**Kick-off: key-wound pocket watch for living-history work**

Museums and re-enactors who present trades of the 1850s need a working open-faced pocket watch. They wind it with a key in front of visitors and show the works running. The old watches they use now are worn out. We will make 300 a year.

What it has to do:

- Show hours, minutes and running seconds, with at least 35 mm of dial visible.
- Run 28 hours on one daily winding, and keep time within 5 minutes a day.
- Wind and set with the standard No. 5 watch key that the users carry (1.5 mm square socket). Fingers put up to 0.06 N m on it at full wind.
- Fit a waistcoat pocket: at most 52 mm across the case, not counting the pendant and bow, 16 mm thick and 100 g.
- Take a chain swivel that closes round wire of up to 2.5 mm. The chain may be tugged with 50 N along the bow, whichever way the bow has swung.
- Let visitors see the train and balance working. Whatever covers the works must stay attached and swing at least 80 degrees clear.
- Open for the daily winding with bare hands and no more than 15 N. Winding must not lay the works open to dust, and pocket dust must stay out when the watch is shut. It is worn dry, so it needs no water sealing.

We are a small watch and instrument workshop, with these limits:

- Our finest gear hob is module 0.3.
- Our grinder takes nothing under 0.6 mm in diameter, so finer pivots are burnished by hand.
- One watchmaker assembles each watch alone, and must be able to set up the arbors one at a time.

Please come back with a layout, the main sizes, and a check against each point above.

## Design

**What a day in the pocket asks for**

Three loads matter. The key puts 60 N mm on the winding square, the chain pulls 50 N on the bow, and a thumb opens the back every day. The rest is a matter of room: a day's power, a seconds hand and a large balance inside 52 by 16 mm. I aim for a plate 40.9 mm across in a 46.2 mm case.

**One bar for each arbor**

A single upper plate would be stiff, but every top pivot would have to enter its hole at once, and the plate would hide the train. I give each arbor its own bar instead: bridges for the barrel and centre wheel, and cocks for the third, fourth and escape wheels and the balance. Each is set by two steady pins. The watchmaker closes one arbor at a time, and visitors see the wheels between the bars.

**Gears around a coarse hob**

The barrel could have 80 teeth driving 10 leaves. At module 0.3 that puts its axis 13.5 mm from the centre, and its teeth reach past 25 mm. Even a 52 mm case leaves a plate radius of only about 23 mm. With 62 teeth and 8 leaves the axis is 10.5 mm out and the teeth reach 19.95 mm, inside the 20.45 mm plate.

Hobbed at module 0.3, the faster pairs would need centre distances of 9.9 to 10.8 mm, too much on a plate that also holds the barrel and balance. Their wheels are stamped, at modules 0.205, 0.18 and 0.175, which brings the distances down to 5.8 to 7.4 mm. The counts 64/8, 60/8 and 60/6 turn the escape wheel 600 times an hour. The fourth wheel turns once a minute, so its lower pivot runs through the dial and carries the seconds hand directly.

**Cylinder or lever**

A lever escapement keeps better time and starts more readily. It also adds an arbor, two pallet stones and a roller jewel. The train and balance already have eight pivots too fine for our grinder, and a lever makes ten. Five minutes a day doesn't demand it, so I choose a cylinder, on which the escape wheel acts directly.

The cylinder is hardened steel, 0.98 mm outside with a 0.1 mm wall. Two plugs carry its 0.11 mm pivots, which run in ruby. They are lapped to 0.002 mm tight, at most 200,000 × 0.002 / 0.78 = 510 MPa in the tube; at 0.01 mm that sum gives five times as much. A chariot under the plate carries the lower jewels and the balance cock together, so the depth of the escapement can be set.

**A balance for 18,000 beats**

Fifteen teeth, two beats each and 600 turns make 18,000 beats an hour, or 2.5 Hz. The 15 mm brass balance has an inertia of about 7 g mm². A hairspring 0.0415 × 0.2 × 144 mm gives 210,000 × 0.2 × 0.0415³ / (12 × 144) = 0.0017 N mm per radian, which suits it. A nib on the rim meets a fixed pin at 176 degrees.

**A day's power, and both squares at the back**

One barrel turn lasts 62/8 = 7.75 hours. The 1.9 × 0.22 × 410 mm mainspring gives 5.9 turns, and the first four give 31 hours. I leave out stopwork; the coiled spring ends the winding.

Setting the hands from the front would mean opening the glass. Instead, a setting arbor passes through the hollow centre pinion to a second 1.4 mm square at the back. Two spring fingers on the pinion grip it and slip when the key turns. One key serves both squares, and each stands in a cup.

**Lids, dust and the chain**

With a single back, each winding would uncover the train. I add an inner dust cover with two 3 mm key holes, so daily winding opens only the outer back. Cups of one low height would stop 0.4 and 0.7 mm short of this cover and let dust in through the key holes, so each rises to 0.1 mm below it. Over the cover's hinge two slots of about 0.5 × 5 mm would lie open. Its knuckle therefore carries a brass sill, 18.2 mm long, which is soldered under the cover, fills the slots and reaches down behind the outer knuckles. Each lid springs over a catch 12 mm wide, opposite its hinge. The back has a thumb ledge; the dust cover and bezel have nicks.

The lids are spun from sheet, 0.5 mm for the dust cover and 0.6 mm for the back. At 1.2 mm they would add about 18 g and take the watch over its mass limit.

The bow is 2 mm nickel silver wire, which the swivel can close round. Half of 50 N on a 5.6 mm lever gives 140 N mm, or 180 MPa, so the wire must be hard-drawn, which yields above 400 MPa. With the bow swung across the pendant, 50 N × 2.9 mm bends the 3.3 mm neck to 41 MPa, and 50 N × 6.05 mm the 4.7 mm soldered collar to 30 MPa; even annealed, nickel silver bears over 120 MPa. The whole collar therefore sits on a spot face.

**Making 300 a year**

- **Case:** the middle, pendant and bezel are turned from nickel silver. Hinge knuckles and thumb ledge are silver-soldered on before the glass and movement go in.
- **Frame:** plate, bars and chariot are milled from free-cutting brass.
- **Train:** wheels are stamped from sheet brass, with a rim left under the tooth roots, and their bores reamed. The third, fourth and escape pinions are milled soft in one piece with their arbors, then hardened and burnished.
- **Slow gears:** these are turned and hobbed, which needs run-out beside the teeth.
- **Dial:** copper, enamelled on both faces so that it stays flat.
- **Bought:** mainspring, hairspring with collet and stud, jewels, glass, screws and dowel pins.

**Order of assembly**

1. Solder the case parts, fit the bow and pin the lids to the empty case.
2. Press in the pins and jewels, and screw on the chariot and lower stone plate.
3. Fit the fourth and escape wheels, the escape cock and the third wheel.
4. Turn the escape wheel until a space between teeth lets the cylinder through. Fit the balance and its cock.
5. Add barrel and centre wheel, then the remaining bars, ratchet, click and cups.
6. Push in the setting arbor. Add motion work, dial and hands.
7. Enter the movement from the front, locating pin first, and turn the case screw.

**Check against the brief**

- **Dial visible, 35 mm:** met, 39.2 mm. Seconds are shown.
- **28 hours:** four turns give 31 hours. By hour 28 the mainspring's torque has fallen from 37 to about 17 N mm; that this still drives the balance is to be tested.
- **5 minutes a day:** to be tested. The swing follows the oil. I estimate 130 to 170 degrees each way, and nearer 100 late in the day with poor oil.
- **No. 5 key:** both 1.4 mm squares fit the 1.5 mm socket. Whether the key's pipe passes the 3 mm holes isn't shown; the users' keys must be measured.
- **0.06 N m:** to be tested. The square sees 105 MPa in torsion. If the click takes the full load, 24 N, its M0.8 screw could reach about 390 MPa should its shoulder give no support. Normalised C45 yields at about 340 MPa, so this screw must be ordered hardened.
- **52 mm, 16 mm, 100 g:** met at 46.4 mm over the thumb ledge, 13.7 mm, and about 85 g by calculation.
- **Swivel and 50 N tug:** met, with hard-drawn wire.
- **80 degrees:** met, 97 for the dust cover and 93.5 for the back.
- **15 N by hand:** to be tested; I estimate 10 N at the ledge.
- **Dust:** to be tested with fine dust, both open for winding and shut. With the back open for winding, the gaps left are 0.1 mm over the cups and about 0.2 mm at the ends of the dust cover's hinge. Shut, the back and bezel also close on metal seats.
- **One arbor at a time:** met.

These weak spots stay open:

- A balance stopped on the exit lip may need a shake to start; I must ask the buyer whether that will do. With very free oil it may reach its banking, and then needs a weaker mainspring.
- The barrel teeth pass 0.15 mm above the plate. Barrel and arbor can together tilt 9.45 × (0.04 / 5.4 + 0.04 / 5.05) = 0.145 mm, and endshake takes the rest, so the plate must be relieved under the teeth.
- Plugs and cannon pinion are lapped to their mates and don't interchange. The cannon pinion's 0.002 mm fit and the escape collet's 0.015 mm fit need proving.
- The dust cover's and bezel's nicks are only 0.2 mm deep, so a short thumbnail may need a case knife.
- The dial feet are soft after firing, so their screws are only made snug.
- Pushed far past the fast end of its scale, the regulator can bring a coil to the stud when the balance swings to its banking. It needs a stop there, which isn't in the model yet.

design.py (build123d, millimetres) builds the pieces and their assembly, and ends with product, the parts list, where each made piece names the folder of its shop programs. Its other words: bodies: what moves as one, the first standing still; joins: how the copies of a body hold; joints: a tree, each at 0 in the pose drawn; holds_by: the pair that keeps a setting, or hand, or load; flexible: thin and springy; stops: copies that meet at the end of a range; couples: gears, screws, belts and cables; followers: pushed along until they touch; springs: their two ends; order: each copy with the way it comes from, and how far; show: about six seconds of the product at work; stands: false if it is held, hung or bolted down; bends: pressed aside as the other moves; in_place: wound, tied or threaded where it sits; yearly: how many are made in a year; spec: the ratings, loads, sizes and flows of such a product; turn: leaves its place by turning. Part 1 of 3:

FILE: design.py
"""Key-wound pocket watch: bar movement with a cylinder escapement, in a hinged case.

The origin is the movement's centre on the train side of the plate; +z is toward the back, the pendant lies on -x.
"""
from math import acos, atan2, cos, degrees, dist, hypot, pi, radians, sin, sqrt, tan

from build123d import *


def polar(r, angle, start=(0, 0)):
    return start[0] + r * cos(radians(angle)), start[1] + r * sin(radians(angle))


def bearing(a, b):
    return degrees(atan2(b[1] - a[1], b[0] - a[0]))


def along(start, angle, ahead, aside=0):
    return polar(aside, angle + 90, polar(ahead, angle, start))


# Fits, on the diameter
PLAY, TIGHT = 0.04, 0.015
FINE_PLAY, FINE_TIGHT, WIDE_TIGHT = 0.02, 0.01, 0.04  # under 1 across; on the barrel lid and in slit rings
LAPPED = 0.002  # a push fit of 15 to 60 N in hard steel, which more would split; each piece is lapped to its mate
# The trade rivets the brass wheels to their pinions; here they are pressed against a shoulder
SHAKE = 0.02  # at each end of an arbor; the fitter sets it by lapping the bar's foot or shifting the jewel
BEVEL = 0.12

# Gearing: module, teeth of the wheel, leaves of the pinion that it meshes with
GREAT = (0.3, 62, 8)
CENTRE_PAIR, THIRD_PAIR, FOURTH_PAIR = (0.205, 64, 8), (0.18, 60, 8), (0.175, 60, 6)  # 600 to 1
MINUTE_PAIR, HOUR_PAIR = (0.3, 21, 7), (0.3, 24, 6)  # 12 to 1
# The fast train has watch gearing: ogival teeth drive thin round-topped leaves after the line of centres. Sizes in modules
TOOTH_W, TOOTH_TOP, TOOTH_ARC, TOOTH_LAND, TOOTH_ROOT, LEAF_W, LEAF_ROOT = 1.5, 1.25, 2, 0.2, 1.55, 1.05, 1.65
LEAF_CUTTER = 45  # the angle between the flanks of a space, where radial flanks have 30 or 40
PRESSURE, SHIFT, BACKLASH, WHEEL_TIP, LEAF_TIP = 20, 0.5, 0.03, 0.4, 1.3  # the slow gears are involute, shifted so that each pinion has room for a bore
# Hobbed gears: module, teeth, shift, tip. The minute wheel's shift brings its pair to the hour pair's centres
BARREL_GEAR, MINUTE_GEAR, HOUR_GEAR = (*GREAT[:2], -SHIFT, 0.5), (*MINUTE_PAIR[:2], 0.7, 1.6), (*HOUR_PAIR[:2], -SHIFT, WHEEL_TIP)
CENTRE_LEAF, CANNON_LEAF, MINUTE_LEAF = ((pair[0], pair[2], SHIFT, LEAF_TIP) for pair in (GREAT, MINUTE_PAIR, HOUR_PAIR))
WHEEL_T, SPOKES, SPOKE_W, WHEEL_RIM, WHEEL_HUB = 0.3, 5, 0.55, 0.8, 1.3


def centres(pair):
    return pair[0] * (pair[1] + pair[2]) / 2


# Axes
CENTRE = (0, 0)
BARREL = polar(centres(GREAT), 191)
THIRD = polar(centres(CENTRE_PAIR), 37)
FOURTH = (THIRD[0] + sqrt(centres(THIRD_PAIR) ** 2 - THIRD[1] ** 2), 0)
ESCAPE = polar(centres(FOURTH_PAIR), -94, FOURTH)
DEPTHING, ESCAPE_LINE = 4, -120
BALANCE = polar(DEPTHING, ESCAPE_LINE, ESCAPE)
MINUTE = polar(centres(HOUR_PAIR), -60)

# Main plate
PLATE_R, PLATE_T, FLANGE_R, FLANGE_Z = 20.45, 3, 20.8, -2.2
BARREL_FLOOR, THIRD_FLOOR, TRAIN_FLOOR, ESCAPE_FLOOR, DIAL_SIDE = -2.35, -1, -1.5, -1.8, -1.9
BARREL_SINK, THIRD_SINK, FOURTH_SINK, ESCAPE_SINK, PINION_SINK, MOTION_SINK = 9.35, 5.85, 5.65, 4.5, 1.2, 4
SINKS = [(BARREL, BARREL_SINK, BARREL_FLOOR), (THIRD, THIRD_SINK, THIRD_FLOOR), (FOURTH, FOURTH_SINK, TRAIN_FLOOR), (ESCAPE, ESCAPE_SINK, TRAIN_FLOOR)]
PIVOT, SECONDS_PIVOT, ESCAPE_PIVOT, PIVOT_L, ESCAPE_PIVOT_L = 0.24, 0.32, 0.16, 0.65, 0.5  # the holes, and the pivots' lengths
LOWER_PIVOTS = [(THIRD, THIRD_FLOOR, PIVOT, PIVOT_L), (FOURTH, TRAIN_FLOOR, SECONDS_PIVOT, PIVOT_L), (ESCAPE, ESCAPE_FLOOR, ESCAPE_PIVOT, ESCAPE_PIVOT_L)]
CENTRE_PIVOT, ARBOR_FOOT, ARBOR_NECK, CYLINDER_WAY, OIL_SINK = 1.5, 1.5, 2.2, 2, 0.9
PIN_D, PIN_L, PIN_IN, PIN_SEAT, PIN_HOLE, LONG_PIN_L = 0.8, 3, 1.4, 0.79, 0.81, 4  # steady pins, tight in the bar and snug in the plate
CASE_SCREW_R, CASE_SCREW_WAY, CASE_LEDGE = 19.5, 109.5, 0.05  # the ledge stands above the plate, so that the screw draws the movement up
CASE_SCREW = polar(CASE_SCREW_R, CASE_SCREW_WAY)
LOCATOR_WAY, LOCATOR_Z, LOCATOR_OUT, LOCATOR_HOLE, SWING = CASE_SCREW_WAY + 200, -1, 0.5, 1, 12
LOCATOR_SEAT = polar(PLATE_R + LOCATOR_OUT / 2, LOCATOR_WAY)
DIAL_FEET, FOOT_TO_SCREW, DIAL_SCREW_WAYS = [(3.8, 16.8), (-8.7, -14.2)], 1.45, [-62, -6]
DIAL_SCREWS = [polar(FOOT_TO_SCREW, way, foot) for foot, way in zip(DIAL_FEET, DIAL_SCREW_WAYS)]

# Screws: thread, length, head diameter, head height
PITCH = {1.2: 0.25, 1: 0.25, 0.8: 0.2, 0.5: 0.125}
BAR_SCREW, LOW_SCREW = (1.2, 4, 2.1, 0.7), (1, 2, 1.7, 0.45)
CAP_SCREW, SPRING_SCREW, END_SCREW = (0.8, 1.2, 1.35, 0.35), (0.8, 2.5, 1.3, 0.55), (0.5, 1.2, 0.9, 0.25)
CLICK_SCREW, DOG_SCREW, DIAL_SCREW = (0.8, 1.6, 1.9, 0.35), (1.2, 2, 2.8, 0.6), (1, 2, 1.3, 0.9)
STONE_SCREW = (0.5, 0.7, 0.9, 0.25)
HEAD_ROOM, SHANK_ROOM, DOG_FLAT = 0.1, 0.1, 0.65
DIAL_FLANGE_D, DIAL_FLANGE_T = 2.2, 0.35
# Within a turn of home, wherever its thread starts, a dial screw's flat lets the foot pass. Backed out further, its flange lifts the foot's head and draws the dial tight
DIAL_LOCK = 1.5 * PITCH[DIAL_SCREW[0]]

# Bridges and cocks. In an outline a third number is the radius of the arc that ends there, positive if it runs anticlockwise
BAR_R, BAR_UNDER, BAR_TOP = 19.7, 2.2, 3.1  # heights
BRIDGE_UNDER, BRIDGE_TOP, RATCHET_FLOOR = 0.85, 2.7, 2.1
BRIDGE_EDGE = [polar(BAR_R, 144.2), (-13.3, -7.8)]
BARREL_BRIDGE = [polar(BAR_R, 117), (*BRIDGE_EDGE[0], BAR_R), BRIDGE_EDGE[1], (*polar(BAR_R, 221.2), -7), (*polar(BAR_R, 238.8), BAR_R), (-6.85, -6.1)]
CENTRE_BRIDGE = [polar(BAR_R, 82), (*polar(BAR_R, 100.4), BAR_R), (-2.3, -0.9), (-4.5, -14.5, 11.3), (-1.55, -12.6), (0.5, -2.9, -9.6), (2.65, -1.4, -6)]
BARREL_ROOM, CENTRE_ROOM, BALANCE_ROOM = 9.8, 7, 8.8
THIRD_WAY, FOURTH_WAY, ESCAPE_WAY, COCK_WAY = 69, 48, 21.5, -138
COCK_TIP, COCK_FLARE, ESCAPE_TIP, ESCAPE_COCK_T, ESCAPE_COCK_R = 2.1, 2.5, 1.35, 0.8, 20.3
ESCAPE_LET_IN, ESCAPE_PIN_IN, LET_IN_ROOM = 0.5, 0.75, 0.05  # the low escape cock is let into the plate, which gives it depth for its steady pins
COCK_HEAD, COCK_ROOT, COCK_TAPER, COCK_TOP = 2.65, 2.35, 4.4, 2.9
SCREWS = {"barrel": [(-11.65, 11), (-11.9, -13.65)], "centre": [(-0.3, 13.25), (-3.55, -11.2)], "third": [along(THIRD, THIRD_WAY, 8.9)],
          "fourth": [along(FOURTH, FOURTH_WAY, 7.9)], "escape": [along(ESCAPE, ESCAPE_WAY, 7.6)], "balance": [along(BALANCE, COCK_WAY, 10.3, -0.15)]}
PINS = {"barrel": [(-10.3, 15.2), (-13.5, -12.7)], "centre": [(-0.4, 17.3), (-4, -13.1)],
        "third": [along(THIRD, THIRD_WAY, 7, 1.4), along(THIRD, THIRD_WAY, 11, -1.4)], "fourth": [along(FOURTH, FOURTH_WAY, 6.6, 1.4), along(FOURTH, FOURTH_WAY, 9.6, -1.3)],
        "escape": [along(ESCAPE, ESCAPE_WAY, 5.5, -0.5), along(ESCAPE, ESCAPE_WAY, 10.2, 0.4)], "balance": [along(BALANCE, COCK_WAY, 12.4, 1), along(BALANCE, COCK_WAY, 15, -1.6)]}
STUD_WAY, STUD_R, STUD_D, STUD_SINK, ARM_L, ARM_ROOT, ARM_END = -44, 4.65, 0.8, 1.2, 6, 1.8, 2.7
STUD = polar(STUD_R, STUD_WAY, BALANCE)
SCALE_R, SCALE_L, SCALE_STEP, SCALE_TICKS, TICK_W, TICK_DEEP = 8.1, 0.9, 4, 9, 0.12, 0.06
GRAIN_FROM, GRAIN_STEP, GRAIN_R, GRAIN_DEEP = 9.7, 0.75, 0.22, 0.12  # the punched ground on the balance cock's foot
CHARIOT_TIP, CHARIOT_FLARE, CHARIOT_T, CHARIOT_SHIFT, CHARIOT_BOSS, CHARIOT_TOP = 1.6, 6, 1, 0.15, 2.2, -0.3
CHARIOT_SCREW = along(BALANCE, COCK_WAY, 12.8, -1.7)
STONE_PLATE_W, STONE_PLATE_T, STONE_SCREW_AT, STONE_SINK = 2, 0.4, 1.7, 0.2  # the lower endstone comes off for cleaning
STONE_SCREW_PLACE = along(BALANCE, COCK_WAY, STONE_SCREW_AT)
LOWER_STONE, UPPER_STONE = DIAL_SIDE - CHARIOT_T + STONE_PLATE_T, COCK_TOP + 0.02  # the faces of the endstones

# Barrel and winding, of the plain grade without stopwork
BARREL_TOP, BARREL_BOTTOM, BARREL_TEETH_Z, BARREL_END, DRUM_R, DRUM_BORE, LID_R, BARREL_HOLE = 0.7, -2.2, 0.15, 0.4, 8.6, 8.15, 8.3, 2.6
RING_R, RING_W, RING_DEEP = 5.7, 0.2, 0.1
CORE_R, HOOK_D, HOOK_L, HOOK_LEAD, HOOK_HEAD, HOOK_HEAD_T, EYE_D = 2.7, 0.6, 0.7, 20, 0.9, 0.12, 0.95
MAINSPRING_T, MAINSPRING_H, MAINSPRING_COILS = 0.22, 1.9, 12  # 410 long: 5.9 turns from 37 N mm; the first four drive for 31 hours
MAINSPRING_Z = (BARREL_TOP + BARREL_BOTTOM) / 2
SQUARE, SQUARE_CORNERS, WINDING_TOP, SETTING_TOP = 1.4, 1.85, 4.2, 4.55  # both squares take a standard watch key No. 5, whose socket is 1.5
RATCHET_R, RATCHET_ROOT, RATCHET_TEETH, RATCHET_T, RATCHET_SINK, BEAK_WAY = 2.65, 2.3, 24, 0.5, 2.8, 205
CLICK, CLICK_BOSS, CLICK_HOLE = (-12.1, -6.9), 1.25, 1.2
CLICK_BACK = [(-1.35, 3.4), (-2, 2.9), (-1.4, 0.4), (-1.1, 0)]
CLICK_ROOM = [(-3, -0.9), (0, -0.9), (0, 4.2), (-3, 4.2)]
CLICK_TAIL = [(-1, -0.05), (-3.25, 0.3, -1.9), (-3.55, 0.1, 0.2), (-1, -0.55, 2)]
SPRING_WAY = bearing(*BRIDGE_EDGE)
SPRING_Z, SPRING_H, SPRING_FOOT, SPRING_FOOT_L, SPRING_ROOT, SPRING_L, BLADE_T, BLADE_GAP, SPRING_SCREW_AT = 1.1, 1.5, 1.35, 5, 7, 15.9, 0.25, 0.08, 4
SPRING_HOLE, SPRING_TAP, PAD_L, PAD_T = 0.85, 1.8, 1.5, 0.5
CAP_WAY, CAP_T, CAP_ARMS, CAP_ROOT_W, CAP_SCREW_R = 93, 0.4, [(0, 6.2, 2.3), (90, 4.7, 2.1), (180, 6.2, 2.3)], 1, 4.25
CAP_SCREWS = [polar(side * CAP_SCREW_R, CAP_WAY, BARREL) for side in (1, -1)]
CAP_CUP, CAP_BORE, CAP_TOP, CUP_D, CUP_BORE, CUP_TOP, EAR_R, EAR_T = 3.9, 3.2, 4.39, 3.7, 3, 4.67, 0.8, 0.3  # both cups end 0.1 under the shut dust cover
CUP_SCREWS = [polar(2.65, way) for way in (93, -121)]

# Train: the underside of each wheel, the ends of each pinion, the bores
CENTRE_Z, THIRD_Z, FOURTH_Z, ESCAPE_Z = 1.75, -0.85, -1.35, -0.85
CENTRE_LEAVES, THIRD_LEAVES, FOURTH_LEAVES, ESCAPE_LEAVES = (0.08, CENTRE_Z), (1.3, 2.1), (FOURTH_Z + WHEEL_T, -0.3), (TRAIN_FLOOR, ESCAPE_Z)
CENTRE_SEAT, CENTRE_BORE, SEAT, STAFF, ESCAPE_STAFF = 1.8, 0.8, 0.6, 0.75, 0.36
SPOKE_WAYS = {"centre": 54, "third": 61, "fourth": 44}

# Escapement. The teeth stand full height on their arms, with no undercut stalk
ESCAPE_TEETH, TOOTH_TIP, TOOTH_HEEL, TOOTH_SPAN, TOOTH_BACK, ESCAPE_BASE, ESCAPE_H = 15, 3.88, 4.21, 10.4, 3.86, 0.2, 0.7  # 1.2 degrees of drop, inside and outside
SPACES = [(3.95, -7.6, 1.03), (3.3, -1.5, 1.15)]  # between two teeth: radius, angle and diameter of the mouth and of the hollow under the tooth
ESCAPE_RIM, ESCAPE_HUB, ESCAPE_SPOKE = 2.4, 0.9, 0.3
ESCAPE_BORE, RIVET_HEAD, ESCAPE_COLLET_D, ESCAPE_COLLET_L = 0.9, 1.1, 1.3, 0.6  # the hard wheel is riveted on a brass collet, which is pressed on the pinion
ESCAPE_REST = 3.8  # degrees by which a tooth's tip is short of the line of centres when the balance is at rest
CYLINDER_D, CYLINDER_BORE, CYLINDER_Z, CYLINDER_TOP = 0.98, 0.78, -1.7, 2
LIP, NOTCH_Z, NOTCH_TOP, SLOT_TOP, SLOT_WAY, SLOT_BACK = 0.07, -1, 0.4, -0.5, 62, 0.36
ENTRY_ROUND, EXIT_LAND = 0.06, 0.03  # the entry lip is rounded, the exit lip bevelled from inside
JEWEL_D, JEWEL_SEAT, JEWEL_T, JEWEL_HOLE, OIL_GAP = 1, 0.99, 0.25, 0.13, 0.05
PLUG_IN, PLUG_LEAD, PLUG_FLANGE, PLUG_FLANGE_T, PLUG_CONE, PLUG_PIVOT_L = 0.65, 0.25, 0.95, 0.1, 0.45, 0.33  # the flange is narrower than the cylinder, and passes between two escape teeth
BALANCE_R, BALANCE_RIM, BALANCE_Z, BALANCE_H, BALANCE_ROUND, ARM_W, ARM_T, BALANCE_HUB, BALANCE_BORE, ARM_WAY = 7.5, 0.8, 0.95, 0.5, 0.3, 0.35, 0.25, 1.3, 1.6, 67
NIB_W, NIB_R, NIB_ROOT, BANKING_R, BANKING = 0.3, 7.95, 0.5, 8.1, 176  # the moving banking pin is cut in one with the rim
POISE_WAYS, POISE_DEEP = (-52, -32, -12), 0.26  # sinks under the rim make up for the nib, the cylinder's notch and the collet's slit; the last is trimmed on the poising tool
AMPLITUDE = 150  # each way, hanging, fully wound and freshly oiled
BANKING_PIN = along(BALANCE, COCK_WAY, BANKING_R)
HUB_BORE, HUB_FLANGE, HUB_Z, COLLET_BORE, COLLET_D, COLLET_Z, COLLET_H = CYLINDER_D - FINE_TIGHT, 2.2, 0.75, 1.5, 2.2, 1.3, 0.45
HAIR_T, HAIR_H, HAIR_R, HAIR_COILS, HAIR_STEP, HAIR_END, HAIR_TAIL = 0.0415, 0.2, 3.5, 8, 120, 240, 30  # 2.5 Hz with this balance; a small body and a wide last step keep the coils off the stud
HAIR_Z, HAIR_REACH = 1.4, 0.1  # the spring breathes under the centre wheel; stud and curb pins reach below it, and clear the balance's arms
INDEX_WAY, INDEX_T, INDEX_R, INDEX_BORE, POINTER_L, POINTER_W, INDEX_TAIL, TAIL_W = -127, 0.25, 2.7, 4.2, 9.8, 0.5, 5.85, 1.1
INDEX_SLIT = 0.2  # the slit ring springs on the end plate's boss and slips at about 1.3 N mm
CURB_D, CURB_HEAD, CURB_OFF = 0.2, 0.44, 0.25
CURBS = [(-STUD_R + side * CURB_OFF, 0) for side in (1, -1)]
END_PLATE_R, END_PLATE_T, END_SINK, END_SCREW_R, END_SCREW_WAY = 2.35, 0.8, 1.5, 1.55, 135
END_SCREWS = [polar(side * END_SCREW_R, END_SCREW_WAY) for side in (1, -1)]

# Motion work, dial and hands
CANNON_LEAVES, CANNON_D, MINUTE_Z, HOUR_Z, MINUTE_SEAT, MINUTE_BORE, POST_D = (-2.5, -2), 1.4, -2.35, -2.85, 1.2, 0.6, 0.8
HOUR_PIPE, HOUR_COLLAR, HOUR_BORE, SETTING_COLLAR, CANNON_BORE, SECONDS_BORE = 2.1, 2.9, 1.45, 2.5, 0.7, SECONDS_PIVOT - FINE_PLAY - FINE_TIGHT
CANNON_GRIP, CANNON_EASE = 0.8, 0.01  # the cannon pinion slides on, and is a push fit only over this length
DIAL_GAP, DIAL_ROOM, ENAMEL = 0.08, 0.4, 0.1  # behind the dial, round the pipes that pass through it, and on each face, so that it stays flat
MINUTE_LEAVES, MINUTE_TOP, HOUR_TOP = (DIAL_GAP - PLATE_T, MINUTE_Z), DIAL_SIDE - 2 * SHAKE, CANNON_LEAVES[0] - SHAKE
GRIP, GRIP_L, FINGER_D, FINGER_W, FINGER_ROOT, FINGER_END = 0.02, 0.3, 1.4, 0.66, -0.4, -1.98  # the centre pinion's two spring fingers grip the setting arbor, and slip at about 0.8 N mm
GRIP_BORE = CENTRE_BORE - PLAY - GRIP
DIAL_R, DIAL_T, FOOT_D, FOOT_SPIGOT, FOOT_COLLAR, FOOT_TOP = 20.4, 0.5, 1.2, 0.6, 2, 1.1
FOOT_NOTCH, FOOT_NOTCH_Z, FOOT_RAMP = 0.3, -0.1, 0.1  # the notch's floor from the foot's axis, its lower side, and the rise of its upper side
DIAL_Z = -PLATE_T - ENAMEL - DIAL_T
TRACK_R, SECONDS_R, HAND_T, HAND_PIPE, SECONDS_Z, HOUR_HAND_Z, MINUTE_HAND_Z = 18.3, 4.6, 0.2, 0.6, -4.1, -4.6, -5.55
HOUR_BOSS, MINUTE_BOSS, SECONDS_BOSS, SECONDS_MOUTH, SECONDS_GRIP = 3.2, 2.4, 1.2, 0.35, 0.35

CASE_R, BAND_R, OPENING_R, GROOVE_R, GROOVE_TOP, LIP_TOP, FRONT_Z = 23.1, 22.6, 20.25, 21.1, 0.9, 3.2, -3.5
COVER_RIM, BACK_RIM, COVER_SEAT, BACK_SEAT, BEZEL_SEAT, SNAP, CASE_PLAY = 20.9, 21.7, 2.6, 1.9, -2.8, 0.12, 0.05
CATCH_W, RIM_PLAY = 12, 0.02  # a rim bites only opposite its hinge, so that a thumbnail opens the lid with about 10 N
SNAP_H, CREST = 0.4, 0.25  # a lid's lip leans in over this height, and still presses on the rim's crest when it is shut
BAND_Z = (BACK_SEAT + BEZEL_SEAT) / 2
SHOULDER_Z, COVER_SHELL, BACK_SHELL = 3, (0.5, 0.7, 190), (0.6, 1.3, 150)  # a shell's thickness, corner radius and dome radius
COVER_HINGE, BACK_HINGE, BEZEL_HINGE = (-16.5, 19.3, COVER_SEAT), (-16.5, 21.7, BACK_SEAT), (44, 21.75, BEZEL_SEAT)  # direction, distance, height
COVER_OPEN, BACK_OPEN, BEZEL_OPEN, BEARER, COVER_EDGE = 97, 93.5, 110, 18.55, 19.09
KNUCKLE_D, HINGE_PIN_D, KNUCKLE_EYE, KNUCKLE_GAP, OUTER_L, MIDDLE_L, SHORT_L, HINGE_PIN_L, BACK_PIN_L = 1.3, 0.6, 0.64, 0.02, 5, 6.2, 3, 16, 12
KNUCKLE_BORE, TAPER_L, WEDGE_L = 0.61, 3, 0.8  # a hinge pin slides through, and only its tapered tail wedges in the first knuckle
REBATE, KNUCKLE_BED, BED_SIDE = (KNUCKLE_D / 2 + k * KNUCKLE_GAP for k in (0, -1, 1))  # from the pin to the lid, down to the middle, and aside
FLUTE, SUPPORT_L, SUPPORT_H, KEY_HOLE, NICK_WAY, NICK_W, NICK_DEEP = 1.5, 2.2, (1.16, 1.35), 3, 150, 6, 0.6
SILL, SILL_BACK, SILL_HOLLOW = [(8.1, -0.45), (9.1, 0.7)], 1.1, 0.7  # half length and lower edge: behind the outer knuckles, and over the middle's rim at their ends
COVER_NICK, BEZEL_NICK = COVER_RIM + 0.3, BACK_RIM + 0.4  # each thumbnail nick is 0.2 into its lid, and leaves this wall behind it
LEDGE_Z, LEDGE_T, LEDGE_OUT, LEDGE_SPAN = 2.5, 0.5, 1, 20  # the back's thumb ledge
BEZEL_R, BEZEL_BORE, GLASS_R, GLASS_SEAT, GLASS_Z, GLASS_EDGE, GLASS_RISE = 22.3, 19.6, 20.2, 20.25, -5.15, 0.7, 1.4

BALL_AT, BALL_L, BALL_R, NECK_R, COLLAR_R, SPIGOT_D, SPIGOT_L = 6.05, 3, 3.6, 1.65, 2.35, 2, 1
PENDANT_SEAT, SEAT_D, NECK_RING, NECK_STEP, NECK_LAND = 22.55, 5, (2.15, 1.75), 0.15, 0.4  # the whole collar is soldered on a spot face in the band
BOW_D, BOW_R, BOW_KNEE, BOW_STRAIGHT, BOW_HOLE, BOW_SPREAD = 2, 7.9, 4.6, 1, 2.1, 20

BOW_FLOOR = BOW_R - BOW_KNEE - BOW_STRAIGHT - CASE_PLAY  # each end of the bow bottoms in a blind hole, so that it can't slide out sideways
LIFT = BOW_KNEE + BOW_R + BOW_D / 2 - BAND_Z

UP = (Align.CENTER, Align.CENTER, Align.MIN)


def outline(points):
    """A face through the points; a point (x, y, radius) ends an arc."""
    edges = []
    for start, end in zip(points[-1:] + points[:-1], points):
        a, b = Vector(*start[:2]), Vector(*end[:2])
        if len(end) == 2:
            edges.append(Edge.make_line(a, b))
        else:
            sag = end[2] * (1 - sqrt(max(0, 1 - ((b - a).length / 2 / end[2]) ** 2)))
            edges.append(Edge.make_three_point_arc(a, (a + b) / 2 + (b - a).normalized().cross(Vector(0, 0, sag)), b))
    face = Face(Wire(edges))
    return face if face.normal_at().Z > 0 else -face


def turned(points):
    """A solid of revolution about z from (radius, z) points."""
    with BuildPart() as part:
        with BuildSketch(Plane.XZ):
            add(outline(points))
        revolve()
    return part.part


def stepped(z, *steps, bore=0):
    """A shaft from z upward; each step is (diameter, its upper end)."""
    points = [(bore / 2, z)]
    for d, top in steps:
        points += [(d / 2, points[-1][1]), (d / 2, top)]
    return turned(points + [(bore / 2, points[-1][1])])


def holes(places, d, z0=-10, z1=10):
    with Locations(*[(*place, z0) for place in places]):
        Cylinder(d / 2, z1 - z0, align=UP, mode=Mode.SUBTRACT)


def cross_hole(start, way, z, d, depth):
    with Locations(Pos(*start, z) * Rot(0, 0, way) * Rot(0, 90, 0)):
        Cylinder(d / 2, depth, align=UP, mode=Mode.SUBTRACT)


def beyond(way, start, z0, z1, width=60, length=10):
    """Cuts away what lies further than start in a direction, between two heights."""
    with Locations(Rot(0, 0, way) * Pos(start + length / 2, 0, z0)):
        Box(length, width, z1 - z0, align=UP, mode=Mode.SUBTRACT)


def teeth(module, count, shift, tip):
    """The outline of an involute gear with a tooth on +x; tip is in modules from the pitch circle."""
    pitch, alpha = module * count / 2, radians(PRESSURE)
    base, outer, inner = pitch * cos(alpha), pitch + tip * module, pitch - (1.25 - shift) * module

    def half(r):
        roll = acos(min(1, base / r))
        return degrees((module * (pi / 2 + 2 * shift * tan(alpha)) - BACKLASH / 2) / (2 * pitch) + tan(alpha) - alpha - tan(roll) + roll)

    low = max(base, inner + 0.02 if shift > 0 else pitch - (LEAF_TIP + 0.05) * module)
    foot = half(low)
    a, b, c = (polar(r, half(r)) for r in (low, (low + outer) / 2, outer))
    flank = dist(a, c) / 2 / sin(radians(bearing(a, b) - bearing(b, c)))
    return [point for k in range(count) for way in [360 * k / count] for point in (
        polar(inner, way - foot), polar(low, way - foot), (*polar(outer, way - half(outer)), flank),
        polar(outer, way + half(outer)), (*polar(low, way + foot), flank), polar(inner, way + foot))]


def over_tips(gear):
    return gear[0] * (gear[1] + 2 * gear[3])


def hobbed(blank, gear):
    module, count, shift, tip = gear
    with BuildPart() as part:
        add(blank)
        extrude(outline(teeth(module, count, shift, tip - 0.01)), 6, both=True, mode=Mode.INTERSECT)
    return part.part


def ogives(pair):
    """The outline of a train wheel, with a tooth on +x."""
    module, count, _ = pair
    pitch, half, arc = module * count / 2, degrees(TOOTH_W / count), module * TOOTH_ARC
    root, tip, land = pitch - module * TOOTH_ROOT, pitch + module * TOOTH_TOP, module * TOOTH_LAND / 2
    return [point for k in range(count) for way in [360 * k / count] for point in (
        polar(root, way - half), polar(pitch, way - half), (*along(CENTRE, way, tip, -land), arc),
        along(CENTRE, way, tip, land), (*polar(pitch, way + half), arc), polar(root, way + half))]


def leaves(pair):
    """The outline of its pinion, with a leaf on +x."""
    module, _, count = pair
    pitch, half, lean = module * count / 2, module * LEAF_W / 2, 180 / count - LEAF_CUTTER / 2
    return [point for k in range(count) for way in [360 * k / count] for top in [polar(pitch, way)] for point in (
        along(top, way - lean, -module * LEAF_ROOT, -half), along(top, way - lean, 0, -half), (*polar(pitch + half, way), half),
        (*along(top, way + lean, 0, half), half), along(top, way + lean, -module * LEAF_ROOT, half))]


def over_leaves(pair):
    return pair[0] * (pair[2] + LEAF_W)


def meshed(pair, wheel, way, pinion):
    """The angle at which a pinion stands in mesh with a wheel that is turned by way."""
    line = bearing(wheel, pinion)
    return line + 180 + ((line - way) * pair[1] / 360 + 0.5) % 1 * 360 / pair[2]


def spiral(knots, thickness):
    """A strip along (angle, radius) knots, in arcs of a quarter turn at most."""
    steps = [knots[0]]
    for (a0, r0), (a1, r1) in zip(knots, knots[1:]):
        n = 2 * (int(abs(a1 - a0) / 90) + 1)
        steps += [(a0 + (a1 - a0) * k / n, r0 + (r1 - r0) * k / n) for k in range(1, n + 1)]
    sides = [[polar(r + side * thickness / 2, a) for a, r in steps] for side in (1, -1)]
    arcs = [Edge.make_three_point_arc(*side[k:k + 3]) for side in sides for k in range(0, len(steps) - 2, 2)]
    return Face(Wire(arcs + [Edge.make_line(sides[0][k], sides[1][k]) for k in (0, -1)]))


# ---- Frame

def cock_plan(pivot, way, tip, flare, rim=BAR_R):
    with BuildSketch() as plan:
        wide = tip + 25 * tan(radians(flare))
        add(outline([along(pivot, way, 0, tip), (*along(pivot, way, 0, -tip), tip), along(pivot, way, 25, -wide), along(pivot, way, 25, wide)]))
        Circle(rim, mode=Mode.INTERSECT)
    return plan.sketch


def chariot_plan():
    with BuildSketch() as plan:
        add(cock_plan(BALANCE, COCK_WAY, CHARIOT_TIP, CHARIOT_FLARE))
        fillet(plan.vertices().sort_by_distance((*BALANCE, 0))[-2:], 0.9)
    return plan.sketch


def escape_cock_plan():
    return cock_plan(ESCAPE, ESCAPE_WAY, ESCAPE_TIP, 0, ESCAPE_COCK_R)


def escape_cock_bed():
    return cock_plan(ESCAPE, ESCAPE_WAY, ESCAPE_TIP + LET_IN_ROOM, 0, FLANGE_R + 2)


def stone_plate_plan(room=0):
    with BuildSketch() as plan:
        with Locations(Pos(BALANCE) * Rot(0, 0, COCK_WAY) * Pos(STONE_SCREW_AT / 2, 0)):
            SlotCenterToCenter(STONE_SCREW_AT, STONE_PLATE_W + 2 * room)
    return plan.sketch


def sink(place, z, d, angle=90, way=1):
    """A cone that opens upward to d at z, or downward."""
    deep = d / 2 / tan(radians(angle / 2))
    with Locations(Pos(*place, z) * Rot(90 - 90 * way, 0, 0) * Pos(0, 0, -deep)):
        Cone(0, d / 2, deep, align=UP, mode=Mode.SUBTRACT)


def plate_blank():
    return turned([(0, -PLATE_T), (FLANGE_R, -PLATE_T), (FLANGE_R, FLANGE_Z), (PLATE_R, FLANGE_Z), (PLATE_R, -BEVEL), (PLATE_R - BEVEL, 0), (0, 0)])


def dial_side_recess():
    with BuildSketch() as plan:  # for the chariot and the motion work
        offset(chariot_plan(), CHARIOT_SHIFT)
        with Locations(CENTRE, MINUTE):
            Circle(MOTION_SINK)
    return plan.sketch


def make_main_plate():
    with BuildPart() as plate:
        add(plate_blank())
        for at, r, floor in SINKS:
            holes([at], 2 * r, floor)
        holes([ESCAPE], 2 * PINION_SINK, ESCAPE_FLOOR)
        extrude(escape_cock_bed(), ESCAPE_LET_IN, dir=(0, 0, -1), mode=Mode.SUBTRACT)
        for at, floor, d, length in LOWER_PIVOTS:  # an oil well reaches each pivot's end from the dial side
            holes([at], d)
            holes([at], OIL_SINK, -PLATE_T, floor - length - 0.1)
            sink(at, floor - length - 0.1, OIL_SINK, 118, -1)
        with BuildSketch(Plane.XY.offset(DIAL_SIDE)):
            add(dial_side_recess())
        extrude(amount=-PLATE_T, mode=Mode.SUBTRACT)
        for places, d in PLATE_TAPPED + PLATE_REAMED + PLATE_DRILLED:
            holes(places, d)
        cross_hole(polar(PLATE_R + LOCATOR_OUT - PIN_L, LOCATOR_WAY), LOCATOR_WAY, LOCATOR_Z, PIN_SEAT, PIN_L)
    return plate.part


PLATE_TAPPED = [([*SCREWS["barrel"], *SCREWS["centre"], *SCREWS["third"], *SCREWS["fourth"], CASE_SCREW], BAR_SCREW[0]), ([*SCREWS["escape"], CHARIOT_SCREW, *DIAL_SCREWS], LOW_SCREW[0])]
PLATE_REAMED = [([CENTRE], CENTRE_PIVOT), ([BARREL], ARBOR_FOOT), ([MINUTE], POST_D), ([BANKING_PIN], PIN_SEAT),
                ([place for bar in PINS if bar != "balance" for place in PINS[bar]], PIN_HOLE)]
PLATE_DRILLED = [([BALANCE], CYLINDER_WAY), ([STONE_SCREW_PLACE], STONE_SCREW[0] + 2 * SHANK_ROOM), (SCREWS["balance"], CHARIOT_BOSS + 2 * CHARIOT_SHIFT), (PINS["balance"], PIN_D + 2 * CHARIOT_SHIFT),
                 (DIAL_FEET, FOOT_D + SHANK_ROOM)]


def bar(name, plan, top, under=0, rooms=(), screw=BAR_SCREW, pin_in=PIN_IN + 0.4):
    """A bevelled bar, cut away underneath over the wheels, with its screw and steady pin holes."""
    with BuildPart() as part:
        extrude(plan, top, dir=(0, 0, 1))
        chamfer(part.edges().group_by(Axis.Z)[-1], BEVEL)
        for at, r in rooms:
            holes([at], 2 * r, 0, under)
        holes(SCREWS[name], screw[0] + SHANK_ROOM)
        holes(SCREWS[name], screw[2] + HEAD_ROOM, top - screw[3])
        holes(PINS[name], PIN_SEAT, 0, pin_in)
    return part.part


def pivot_hole(at, top, d=PIVOT):
    holes([at], d)
    sink(at, top, OIL_SINK)


def ratchet_recess():
    with BuildSketch() as plan:
        with Locations(BARREL):
            Circle(RATCHET_SINK)
        with Locations(CLICK):
            Circle(CLICK_BOSS + 0.15)
            Polygon(*CLICK_ROOM, align=None)
    return plan.sketch


def make_barrel_bridge():
    with BuildPart() as bridge:
        add(bar("barrel", outline(BARREL_BRIDGE), BRIDGE_TOP, BRIDGE_UNDER, [(BARREL, BARREL_ROOM)]))
        with BuildSketch(Plane.XY.offset(RATCHET_FLOOR)):
            add(ratchet_recess())
        extrude(amount=1, mode=Mode.SUBTRACT)
        holes([BARREL], ARBOR_NECK)
        holes([CLICK, *CAP_SCREWS], CAP_SCREW[0])
        cross_hole(along(BRIDGE_EDGE[0], SPRING_WAY, SPRING_SCREW_AT), SPRING_WAY + 90, SPRING_Z + SPRING_H / 2, SPRING_SCREW[0], SPRING_TAP)
    return bridge.part


def make_centre_bridge():
    with BuildPart() as bridge:
        add(bar("centre", outline(CENTRE_BRIDGE), BAR_TOP, BAR_UNDER, [(CENTRE, CENTRE_ROOM), (BARREL, BARREL_ROOM)]))
        holes([CENTRE], CENTRE_PIVOT)
        holes(CUP_SCREWS, CAP_SCREW[0])
    return bridge.part


def make_third_cock():
    with BuildPart() as cock:
        add(bar("third", cock_plan(THIRD, THIRD_WAY, COCK_TIP, COCK_FLARE), BAR_TOP, BAR_UNDER, [(THIRD, THIRD_SINK)]))
        pivot_hole(THIRD, BAR_TOP)
    return cock.part


def make_fourth_cock():
    with BuildPart() as cock:
        add(bar("fourth", cock_plan(FOURTH, FOURTH_WAY, COCK_TIP, COCK_FLARE), BAR_TOP, BAR_UNDER, [(FOURTH, FOURTH_SINK)]))
        pivot_hole(FOURTH, BAR_TOP)
    return cock.part


def make_escape_cock():
    top = ESCAPE_LET_IN + ESCAPE_COCK_T
    with BuildPart() as cock:
        add(bar("escape", escape_cock_plan(), top, ESCAPE_LET_IN, [(ESCAPE, ESCAPE_SINK)], LOW_SCREW, ESCAPE_PIN_IN))
        pivot_hole(ESCAPE, top, ESCAPE_PIVOT)
    return cock.part


def balance_cock_plan():
    with BuildSketch() as plan:
        add(cock_plan(BALANCE, COCK_WAY, COCK_ROOT, COCK_TAPER))
        with Locations(BALANCE):
            Circle(COCK_HEAD)
        add(outline([along(BALANCE, STUD_WAY, ahead, aside / 2) for ahead, aside in ((2, -ARM_ROOT), (ARM_L, -ARM_END), (ARM_L, ARM_END), (2, ARM_ROOT))]))
    return plan.sketch


def scale_ways():
    return [COCK_WAY + SCALE_STEP * (k - SCALE_TICKS // 2) for k in range(SCALE_TICKS)]


def grain():
    grid = [(GRAIN_FROM + GRAIN_STEP * i, GRAIN_STEP * j) for i in range(12) for j in range(-4, 5)]
    places = [along(BALANCE, COCK_WAY, x, y) for x, y in grid if abs(y) < COCK_ROOT + x * tan(radians(COCK_TAPER)) - 0.4]
    return [p for p in places if hypot(*p) < BAR_R - 0.4 and dist(p, SCREWS["balance"][0]) > 1.45]


def make_balance_cock():
    with BuildPart() as cock:
        add(bar("balance", balance_cock_plan(), COCK_TOP, BAR_UNDER, [(BALANCE, BALANCE_ROOM)]))
        holes([BALANCE], JEWEL_SEAT)
        holes([STUD], STUD_D)
        sink(STUD, COCK_TOP, STUD_SINK)
        with Locations(BALANCE):
            holes(END_SCREWS, END_SCREW[0] + SHANK_ROOM)
            holes(END_SCREWS, END_SCREW[2] + HEAD_ROOM, 0, BAR_UNDER + END_SCREW[3])
        with BuildSketch(Plane.XY.offset(COCK_TOP)):  # the regulator's scale
            with Locations(*[Pos(polar(SCALE_R + SCALE_L / 2, way, BALANCE)) * Rot(0, 0, way) for way in scale_ways()]):
                SlotCenterToCenter(SCALE_L, TICK_W)
        extrude(amount=-TICK_DEEP, mode=Mode.SUBTRACT)
        with Locations(*[(*place, COCK_TOP - GRAIN_DEEP) for place in grain()]):
            Cone(0, GRAIN_R, GRAIN_DEEP, align=UP, mode=Mode.SUBTRACT)
    return cock.part


def make_chariot():
    """Carries the lower balance jewels and, through the plate, the balance cock: shifting it sets the escapement's depth."""
    with BuildPart() as chariot:
        with BuildSketch(Plane.XY.offset(DIAL_SIDE)):
            add(chariot_plan())
        extrude(amount=-CHARIOT_T)
        with Locations((*SCREWS["balance"][0], DIAL_SIDE)):  # for the thread of the cock's screw
            Cylinder(CHARIOT_BOSS / 2, CHARIOT_TOP - DIAL_SIDE, align=UP)
        with BuildSketch(Plane.XY.offset(LOWER_STONE)):
            add(stone_plate_plan(LET_IN_ROOM))
        extrude(amount=-STONE_PLATE_T, mode=Mode.SUBTRACT)
        holes([BALANCE], JEWEL_SEAT)
        holes([STONE_SCREW_PLACE], STONE_SCREW[0])
        holes(SCREWS["balance"], BAR_SCREW[0])
        holes(PINS["balance"], PIN_HOLE)
        holes([CHARIOT_SCREW], LOW_SCREW[0] + 2 * SHANK_ROOM)
        holes([CHARIOT_SCREW], LOW_SCREW[2] + 2 * HEAD_ROOM, -10, DIAL_SIDE - CHARIOT_T + LOW_SCREW[3])
    return chariot.part


def make_stone_plate():
    with BuildPart() as plate:
        extrude(stone_plate_plan(), STONE_PLATE_T)
        holes([BALANCE], JEWEL_SEAT)
        holes([STONE_SCREW_PLACE], STONE_SCREW[0] + SHANK_ROOM)
        holes([STONE_SCREW_PLACE], STONE_SCREW[2] + HEAD_ROOM, 0, STONE_SINK)
    return plate.part


# ---- Barrel and winding

def barrel_blank():
    tip, roof, seat = over_tips(BARREL_GEAR) / 2, BARREL_TOP - BARREL_END, BARREL_BOTTOM + BARREL_END
    return turned([(BARREL_HOLE / 2, roof), (DRUM_BORE, roof), (DRUM_BORE, seat), (LID_R, seat), (LID_R, BARREL_BOTTOM), (DRUM_R, BARREL_BOTTOM),
                   (DRUM_R, BARREL_TEETH_Z), (tip, BARREL_TEETH_Z), (tip, BARREL_TOP), (BARREL_HOLE / 2, BARREL_TOP)])


def make_barrel():
    with BuildPart() as barrel:
        add(hobbed(barrel_blank(), BARREL_GEAR))
        add(stepped(BARREL_TOP - RING_DEEP, (2 * RING_R + RING_W, BARREL_TOP), bore=2 * RING_R - RING_W), mode=Mode.SUBTRACT)
        cross_hole(CENTRE, -HOOK_LEAD, MAINSPRING_Z, HOOK_D, 10)
    return barrel.part


def make_barrel_lid():
    return stepped(BARREL_BOTTOM, (2 * LID_R + WIDE_TIGHT, BARREL_BOTTOM + BARREL_END), bore=BARREL_HOLE)


def key_square(z):
    """Cuts the four flats for the key, from z upward."""
    with Locations((0, 0, z)), PolarLocations(SQUARE / 2 + 1, 4):
        Box(2, 4, 3, align=UP, mode=Mode.SUBTRACT)

def barrel_arbor_blank():
    return stepped(0.05 - PLATE_T, (ARBOR_FOOT - PLAY, BARREL_FLOOR + SHAKE), (BARREL_HOLE - PLAY, BARREL_BOTTOM + BARREL_END + SHAKE),
                   (2 * CORE_R, BARREL_TOP - BARREL_END - SHAKE), (BARREL_HOLE - PLAY, BRIDGE_UNDER - SHAKE), (ARBOR_NECK - PLAY, RATCHET_FLOOR + SHAKE), (SQUARE_CORNERS, WINDING_TOP))


def make_barrel_arbor():
    with BuildPart() as arbor:
        add(barrel_arbor_blank())
        key_square(RATCHET_FLOOR + SHAKE)
        cross_hole(polar(CORE_R - 1, HOOK_LEAD), HOOK_LEAD, MAINSPRING_Z, HOOK_D, 2)
    return arbor.part

def make_spring_hook():
    """The eye draws under its head, which keeps the wound spring from lifting off."""
    return stepped(0, (HOOK_D + FINE_TIGHT, HOOK_L), (HOOK_HEAD, HOOK_L + HOOK_HEAD_T))


def make_mainspring():
    with BuildPart() as spring:
        strip = spiral([(0, CORE_R + MAINSPRING_T / 2), (360 * MAINSPRING_COILS, DRUM_BORE - MAINSPRING_T / 2)], MAINSPRING_T)
        extrude(Pos(0, 0, MAINSPRING_Z) * strip, MAINSPRING_H / 2, both=True)
        drawn = (EYE_D - HOOK_D - FINE_TIGHT) / 2  # each eye bears on its hook's shank
        cross_hole(along(CENTRE, HOOK_LEAD, 0, drawn), HOOK_LEAD, MAINSPRING_Z, EYE_D, CORE_R + 1.5 * MAINSPRING_T)
        cross_hole(along(CENTRE, -HOOK_LEAD, DRUM_BORE - 1.5 * MAINSPRING_T, -drawn), -HOOK_LEAD, MAINSPRING_Z, EYE_D, 1)
    return spring.part


def make_ratchet():
    ways = [BEAK_WAY + 360 * k / RATCHET_TEETH for k in range(RATCHET_TEETH)]
    with BuildPart() as ratchet:
        with BuildSketch():
            add(outline([point for way in ways for point in (polar(RATCHET_R, way - 2), polar(RATCHET_R, way), polar(RATCHET_ROOT, way), polar(RATCHET_ROOT, way + 3))]))
            Rectangle(SQUARE + PLAY, SQUARE + PLAY, mode=Mode.SUBTRACT)
        extrude(amount=RATCHET_T)
    return ratchet.part


def make_click():
    ratchet = (BARREL[0] - CLICK[0], BARREL[1] - CLICK[1])
    beak = [polar(RATCHET_R + 0.05, BEAK_WAY + 13, ratchet), polar(RATCHET_ROOT + 0.07, BEAK_WAY + 0.3, ratchet), polar(RATCHET_R + 0.3, BEAK_WAY + 0.3, ratchet)]
    with BuildPart() as click:
        with BuildSketch():
            Circle(CLICK_BOSS)
            add(outline([(-0.3, 0), *beak, *CLICK_BACK]))
            add(outline(CLICK_TAIL))
            Circle(CLICK_HOLE / 2, mode=Mode.SUBTRACT)
        extrude(amount=RATCHET_T)
    return click.part


def make_click_spring():
    """The blade is drawn unloaded, 0.2 into the click's back."""
    back = -BLADE_GAP - BLADE_T
    with BuildPart() as spring:
        with BuildSketch():
            add(outline([(0.1, 0), (1.5, -SPRING_FOOT), (SPRING_FOOT_L, -SPRING_FOOT), (SPRING_ROOT, back, -2.6), (SPRING_L - 2 * PAD_L, back),
                         (SPRING_L - PAD_L, -BLADE_GAP - PAD_T), (SPRING_L, -BLADE_GAP - PAD_T), (SPRING_L, -BLADE_GAP), (SPRING_ROOT, -BLADE_GAP), (SPRING_FOOT_L + 0.5, 0)]))
        extrude(amount=SPRING_H)
        cross_hole((SPRING_SCREW_AT, 1), -90, SPRING_H / 2, SPRING_HOLE, 4)
    return spring.part


def make_ratchet_cap():
    with BuildPart() as cap:
        with BuildSketch():
            for way, length, end in CAP_ARMS:
                add(outline([along(CENTRE, way, x, y / 2) for x, y in ((0, -CAP_ROOT_W), (length, -end), (length, end), (0, CAP_ROOT_W))]))
        extrude(amount=CAP_T)
        chamfer(cap.edges().group_by(Axis.Z)[-1], BEVEL)
        Cylinder(CAP_CUP / 2, CAP_TOP + 0.2 - BRIDGE_TOP, align=UP)
        lean = degrees(atan2(centres(GREAT), COVER_SHELL[2]))  # the cup's edge follows the dust cover's dome
        with Locations(Pos(0, 0, CAP_TOP - BRIDGE_TOP) * Rot(0, 0, bearing(CENTRE, BARREL) - CAP_WAY) * Rot(0, lean, 0)):
            Box(6, 6, 1, align=UP, mode=Mode.SUBTRACT)
        holes([CENTRE], CAP_BORE, CAP_T)
        holes([CENTRE], ARBOR_NECK)
        holes([(CAP_SCREW_R, 0), (-CAP_SCREW_R, 0)], CAP_SCREW[0] + SHANK_ROOM)
    return cap.part


def make_centre_cup():
    with BuildPart() as cup:
        with BuildSketch():
            for place in CUP_SCREWS:
                SlotCenterPoint((place[0] / 2, place[1] / 2), place, 2 * EAR_R)
        extrude(amount=EAR_T)
        Cylinder(CUP_D / 2, CUP_TOP - BAR_TOP, align=UP)
        holes([CENTRE], CUP_BORE)
        holes(CUP_SCREWS, CAP_SCREW[0] + SHANK_ROOM)
    return cup.part


# ---- Train. Each pinion is one piece of hardened steel with its arbor and pivots

def wheel(pair, bore):
    module, count, _ = pair
    with BuildPart() as part:
        with BuildSketch():
            add(outline(ogives(pair)))
            with BuildSketch(mode=Mode.SUBTRACT) as windows:
                Circle(module * (count / 2 - TOOTH_ROOT) - WHEEL_RIM)
                Circle(WHEEL_HUB, mode=Mode.SUBTRACT)
                with PolarLocations(5, SPOKES):
                    Rectangle(10, SPOKE_W, mode=Mode.SUBTRACT)
                fillet(windows.vertices(), WHEEL_T / 2)
        extrude(amount=WHEEL_T)
        holes([CENTRE], bore)
    return part.part


def pinion(blank, pair):
    with BuildPart() as part:
        add(blank)
        extrude(outline(leaves(pair)), 6, both=True, mode=Mode.INTERSECT)
    return part.part


def make_centre_wheel():
    return wheel(CENTRE_PAIR, CENTRE_SEAT)


def make_third_wheel():
    return wheel(THIRD_PAIR, SEAT)


def make_fourth_wheel():
    return wheel(FOURTH_PAIR, SEAT)


def centre_pinion_blank():
    seat, pivot = CENTRE_SEAT + 2 * TIGHT, CENTRE_PIVOT - PLAY
    return stepped(FINGER_END, (FINGER_D, FINGER_ROOT), (pivot, SHAKE), (seat, CENTRE_LEAVES[0]), (over_tips(CENTRE_LEAF), CENTRE_LEAVES[1]), (seat, BAR_UNDER - SHAKE),
                   (pivot, BAR_TOP + SHAKE), bore=GRIP_BORE)


def make_centre_pinion():
    with BuildPart() as part:
        add(hobbed(centre_pinion_blank(), CENTRE_LEAF))
        holes([CENTRE], CENTRE_BORE, FINGER_END + GRIP_L)
        for way in (90, 270):  # two flats break into the bore and leave the fingers
            beyond(way, FINGER_W / 2, FINGER_END, FINGER_ROOT)
    return part.part


def third_blank():
    pivot = PIVOT - FINE_PLAY
    return stepped(THIRD_FLOOR - PIVOT_L, (pivot, THIRD_FLOOR + SHAKE), (SEAT + FINE_TIGHT, THIRD_Z + WHEEL_T), (STAFF, THIRD_LEAVES[0]),
                   (over_leaves(CENTRE_PAIR) + FINE_PLAY, THIRD_LEAVES[1]), (SEAT, BAR_UNDER - SHAKE), (pivot, BAR_UNDER + PIVOT_L))


def fourth_blank():
    """Its lower pivot runs on through the dial for the seconds hand."""
    return stepped(SECONDS_Z, (SECONDS_PIVOT - FINE_PLAY, TRAIN_FLOOR + SHAKE), (SEAT + FINE_TIGHT, FOURTH_LEAVES[0]), (over_leaves(THIRD_PAIR) + FINE_PLAY, FOURTH_LEAVES[1]),
                   (SEAT, BAR_UNDER - SHAKE), (PIVOT - FINE_PLAY, BAR_UNDER + PIVOT_L))


def escape_blank():
    """The neck under the leaves bears the end thrust, and keeps the oil away from them. The collet's seat is ground on the leaves' stumps, which bite into the brass."""
    pivot = ESCAPE_PIVOT - FINE_PLAY
    return stepped(ESCAPE_FLOOR - ESCAPE_PIVOT_L, (pivot, ESCAPE_FLOOR + SHAKE), (ESCAPE_STAFF, ESCAPE_LEAVES[0]), (over_leaves(FOURTH_PAIR) + FINE_PLAY, ESCAPE_LEAVES[1]),
                   (SEAT + TIGHT, ESCAPE_Z + ESCAPE_COLLET_L), (ESCAPE_STAFF, -SHAKE), (pivot, ESCAPE_PIVOT_L))


def make_third_pinion():
    return pinion(third_blank(), CENTRE_PAIR)


def make_fourth_pinion():
    return pinion(fourth_blank(), THIRD_PAIR)


def make_escape_pinion():
    return pinion(escape_blank(), FOURTH_PAIR)


# ---- Escapement

def impulse_face(way=0):
    """From a tooth's tip to its heel, run on into the spaces at both ends."""
    return [polar(TOOTH_TIP, way - 1), polar(TOOTH_HEEL, way + TOOTH_SPAN + 1)]


def make_escape_wheel():
    """It turns clockwise; the tip of one tooth lies on +x."""
    points = [point for k in range(ESCAPE_TEETH) for point in impulse_face(360 * k / ESCAPE_TEETH)]
    with BuildPart() as part:
        with BuildSketch():
            add(outline(points))
            for r, way, d in SPACES:
                with PolarLocations(r, ESCAPE_TEETH, way):
                    Circle(d / 2, mode=Mode.SUBTRACT)
            with BuildSketch(mode=Mode.SUBTRACT) as windows:
                Circle(ESCAPE_RIM)
                Circle(ESCAPE_HUB, mode=Mode.SUBTRACT)
                with PolarLocations(2, 4):
                    Rectangle(4, ESCAPE_SPOKE, mode=Mode.SUBTRACT)
                fillet(windows.vertices().filter_by(lambda v: hypot(v.X, v.Y) > 2), 0.52)
        extrude(amount=ESCAPE_H)
        holes([CENTRE], 2 * TOOTH_BACK, ESCAPE_BASE)
        holes([CENTRE], ESCAPE_BORE)
        sink(CENTRE, 0, RIVET_HEAD, way=-1)
    return part.part


def make_escape_collet():
    """Its flange lies on the wheel; its spigot is riveted flush into the countersink underneath, and swells to fill the bore."""
    bore, spigot, head, flange = SEAT / 2, ESCAPE_BORE / 2, RIVET_HEAD / 2, ESCAPE_COLLET_D / 2
    return turned([(bore, 0), (head, 0), (spigot, head - spigot), (spigot, ESCAPE_BASE), (flange, ESCAPE_BASE), (flange, ESCAPE_COLLET_L), (bore, ESCAPE_COLLET_L)])


def cylinder_blank(stock=0):
    return stepped(CYLINDER_Z, (CYLINDER_D + 2 * stock, CYLINDER_TOP), bore=CYLINDER_BORE)


EXIT_LIP = (-LIP, EXIT_LAND - sqrt(CYLINDER_D ** 2 / 4 - LIP ** 2))  # where its bevel begins


def cylinder_notch():
    entry, wall = ENTRY_ROUND - LIP, (CYLINDER_D + CYLINDER_BORE) / 4
    return outline([(-LIP, -1), EXIT_LIP, polar(0.2, 45, EXIT_LIP), (entry, wall - ENTRY_ROUND), (entry, wall + ENTRY_ROUND, -ENTRY_ROUND), (entry, 1), (-1, 1), (-1, -1)])


def make_cylinder():
    """At rest its shell stands on +x, away from the escape wheel; the entry lip is on +y."""
    with BuildPart() as cylinder:
        add(cylinder_blank())
        with BuildSketch(Plane.XY.offset(NOTCH_Z)):
            add(cylinder_notch())
        extrude(amount=NOTCH_TOP - NOTCH_Z, mode=Mode.SUBTRACT)
        with Locations(Rot(0, 0, SLOT_WAY) * Pos(SLOT_BACK - 1, 0, NOTCH_Z)):  # banking slot, for the wheel's arms
            Box(2, 2, SLOT_TOP - NOTCH_Z, align=UP, mode=Mode.SUBTRACT)
    return cylinder.part


def plug(length):
    """It enters with a lead until its flange meets the cylinder's end at z = 0; a hollow cone blends into the pivot, which ends at length."""
    seat, pivot, root = (CYLINDER_BORE + LAPPED) / 2, (JEWEL_HOLE - FINE_PLAY) / 2, length - PLUG_PIVOT_L
    rise = PLUG_CONE / 2 - pivot
    blend = ((root - PLUG_FLANGE_T) ** 2 + rise ** 2) / (2 * rise)
    return turned([(0, -PLUG_IN), (seat - 0.02, -PLUG_IN), (seat, PLUG_LEAD - PLUG_IN), (seat, 0), (PLUG_FLANGE / 2, 0), (PLUG_FLANGE / 2, PLUG_FLANGE_T),
                   (PLUG_CONE / 2, PLUG_FLANGE_T), (pivot, root, -blend), (pivot, length), (0, length)])


def make_lower_plug():
    return plug(CYLINDER_Z - LOWER_STONE - SHAKE)


def make_upper_plug():
    return plug(UPPER_STONE - SHAKE - CYLINDER_TOP)


def make_balance_hub():
    return stepped(HUB_Z, (HUB_FLANGE, BALANCE_Z), (BALANCE_BORE + TIGHT, COLLET_Z), (COLLET_BORE + WIDE_TIGHT, CYLINDER_TOP), bore=HUB_BORE)


def banking_nib():
    """Its root is rounded by the cutter."""
    x, y = NIB_R - NIB_ROOT, NIB_W / 2 + NIB_ROOT
    return outline([(x - 0.2, -y), (x, -y), (NIB_R, -NIB_W / 2, -NIB_ROOT), (NIB_R, NIB_W / 2), (x, y, -NIB_ROOT), (x - 0.2, y)])


POISE_SINKS = [polar(BALANCE_R - BALANCE_RIM / 2, way) for way in POISE_WAYS]
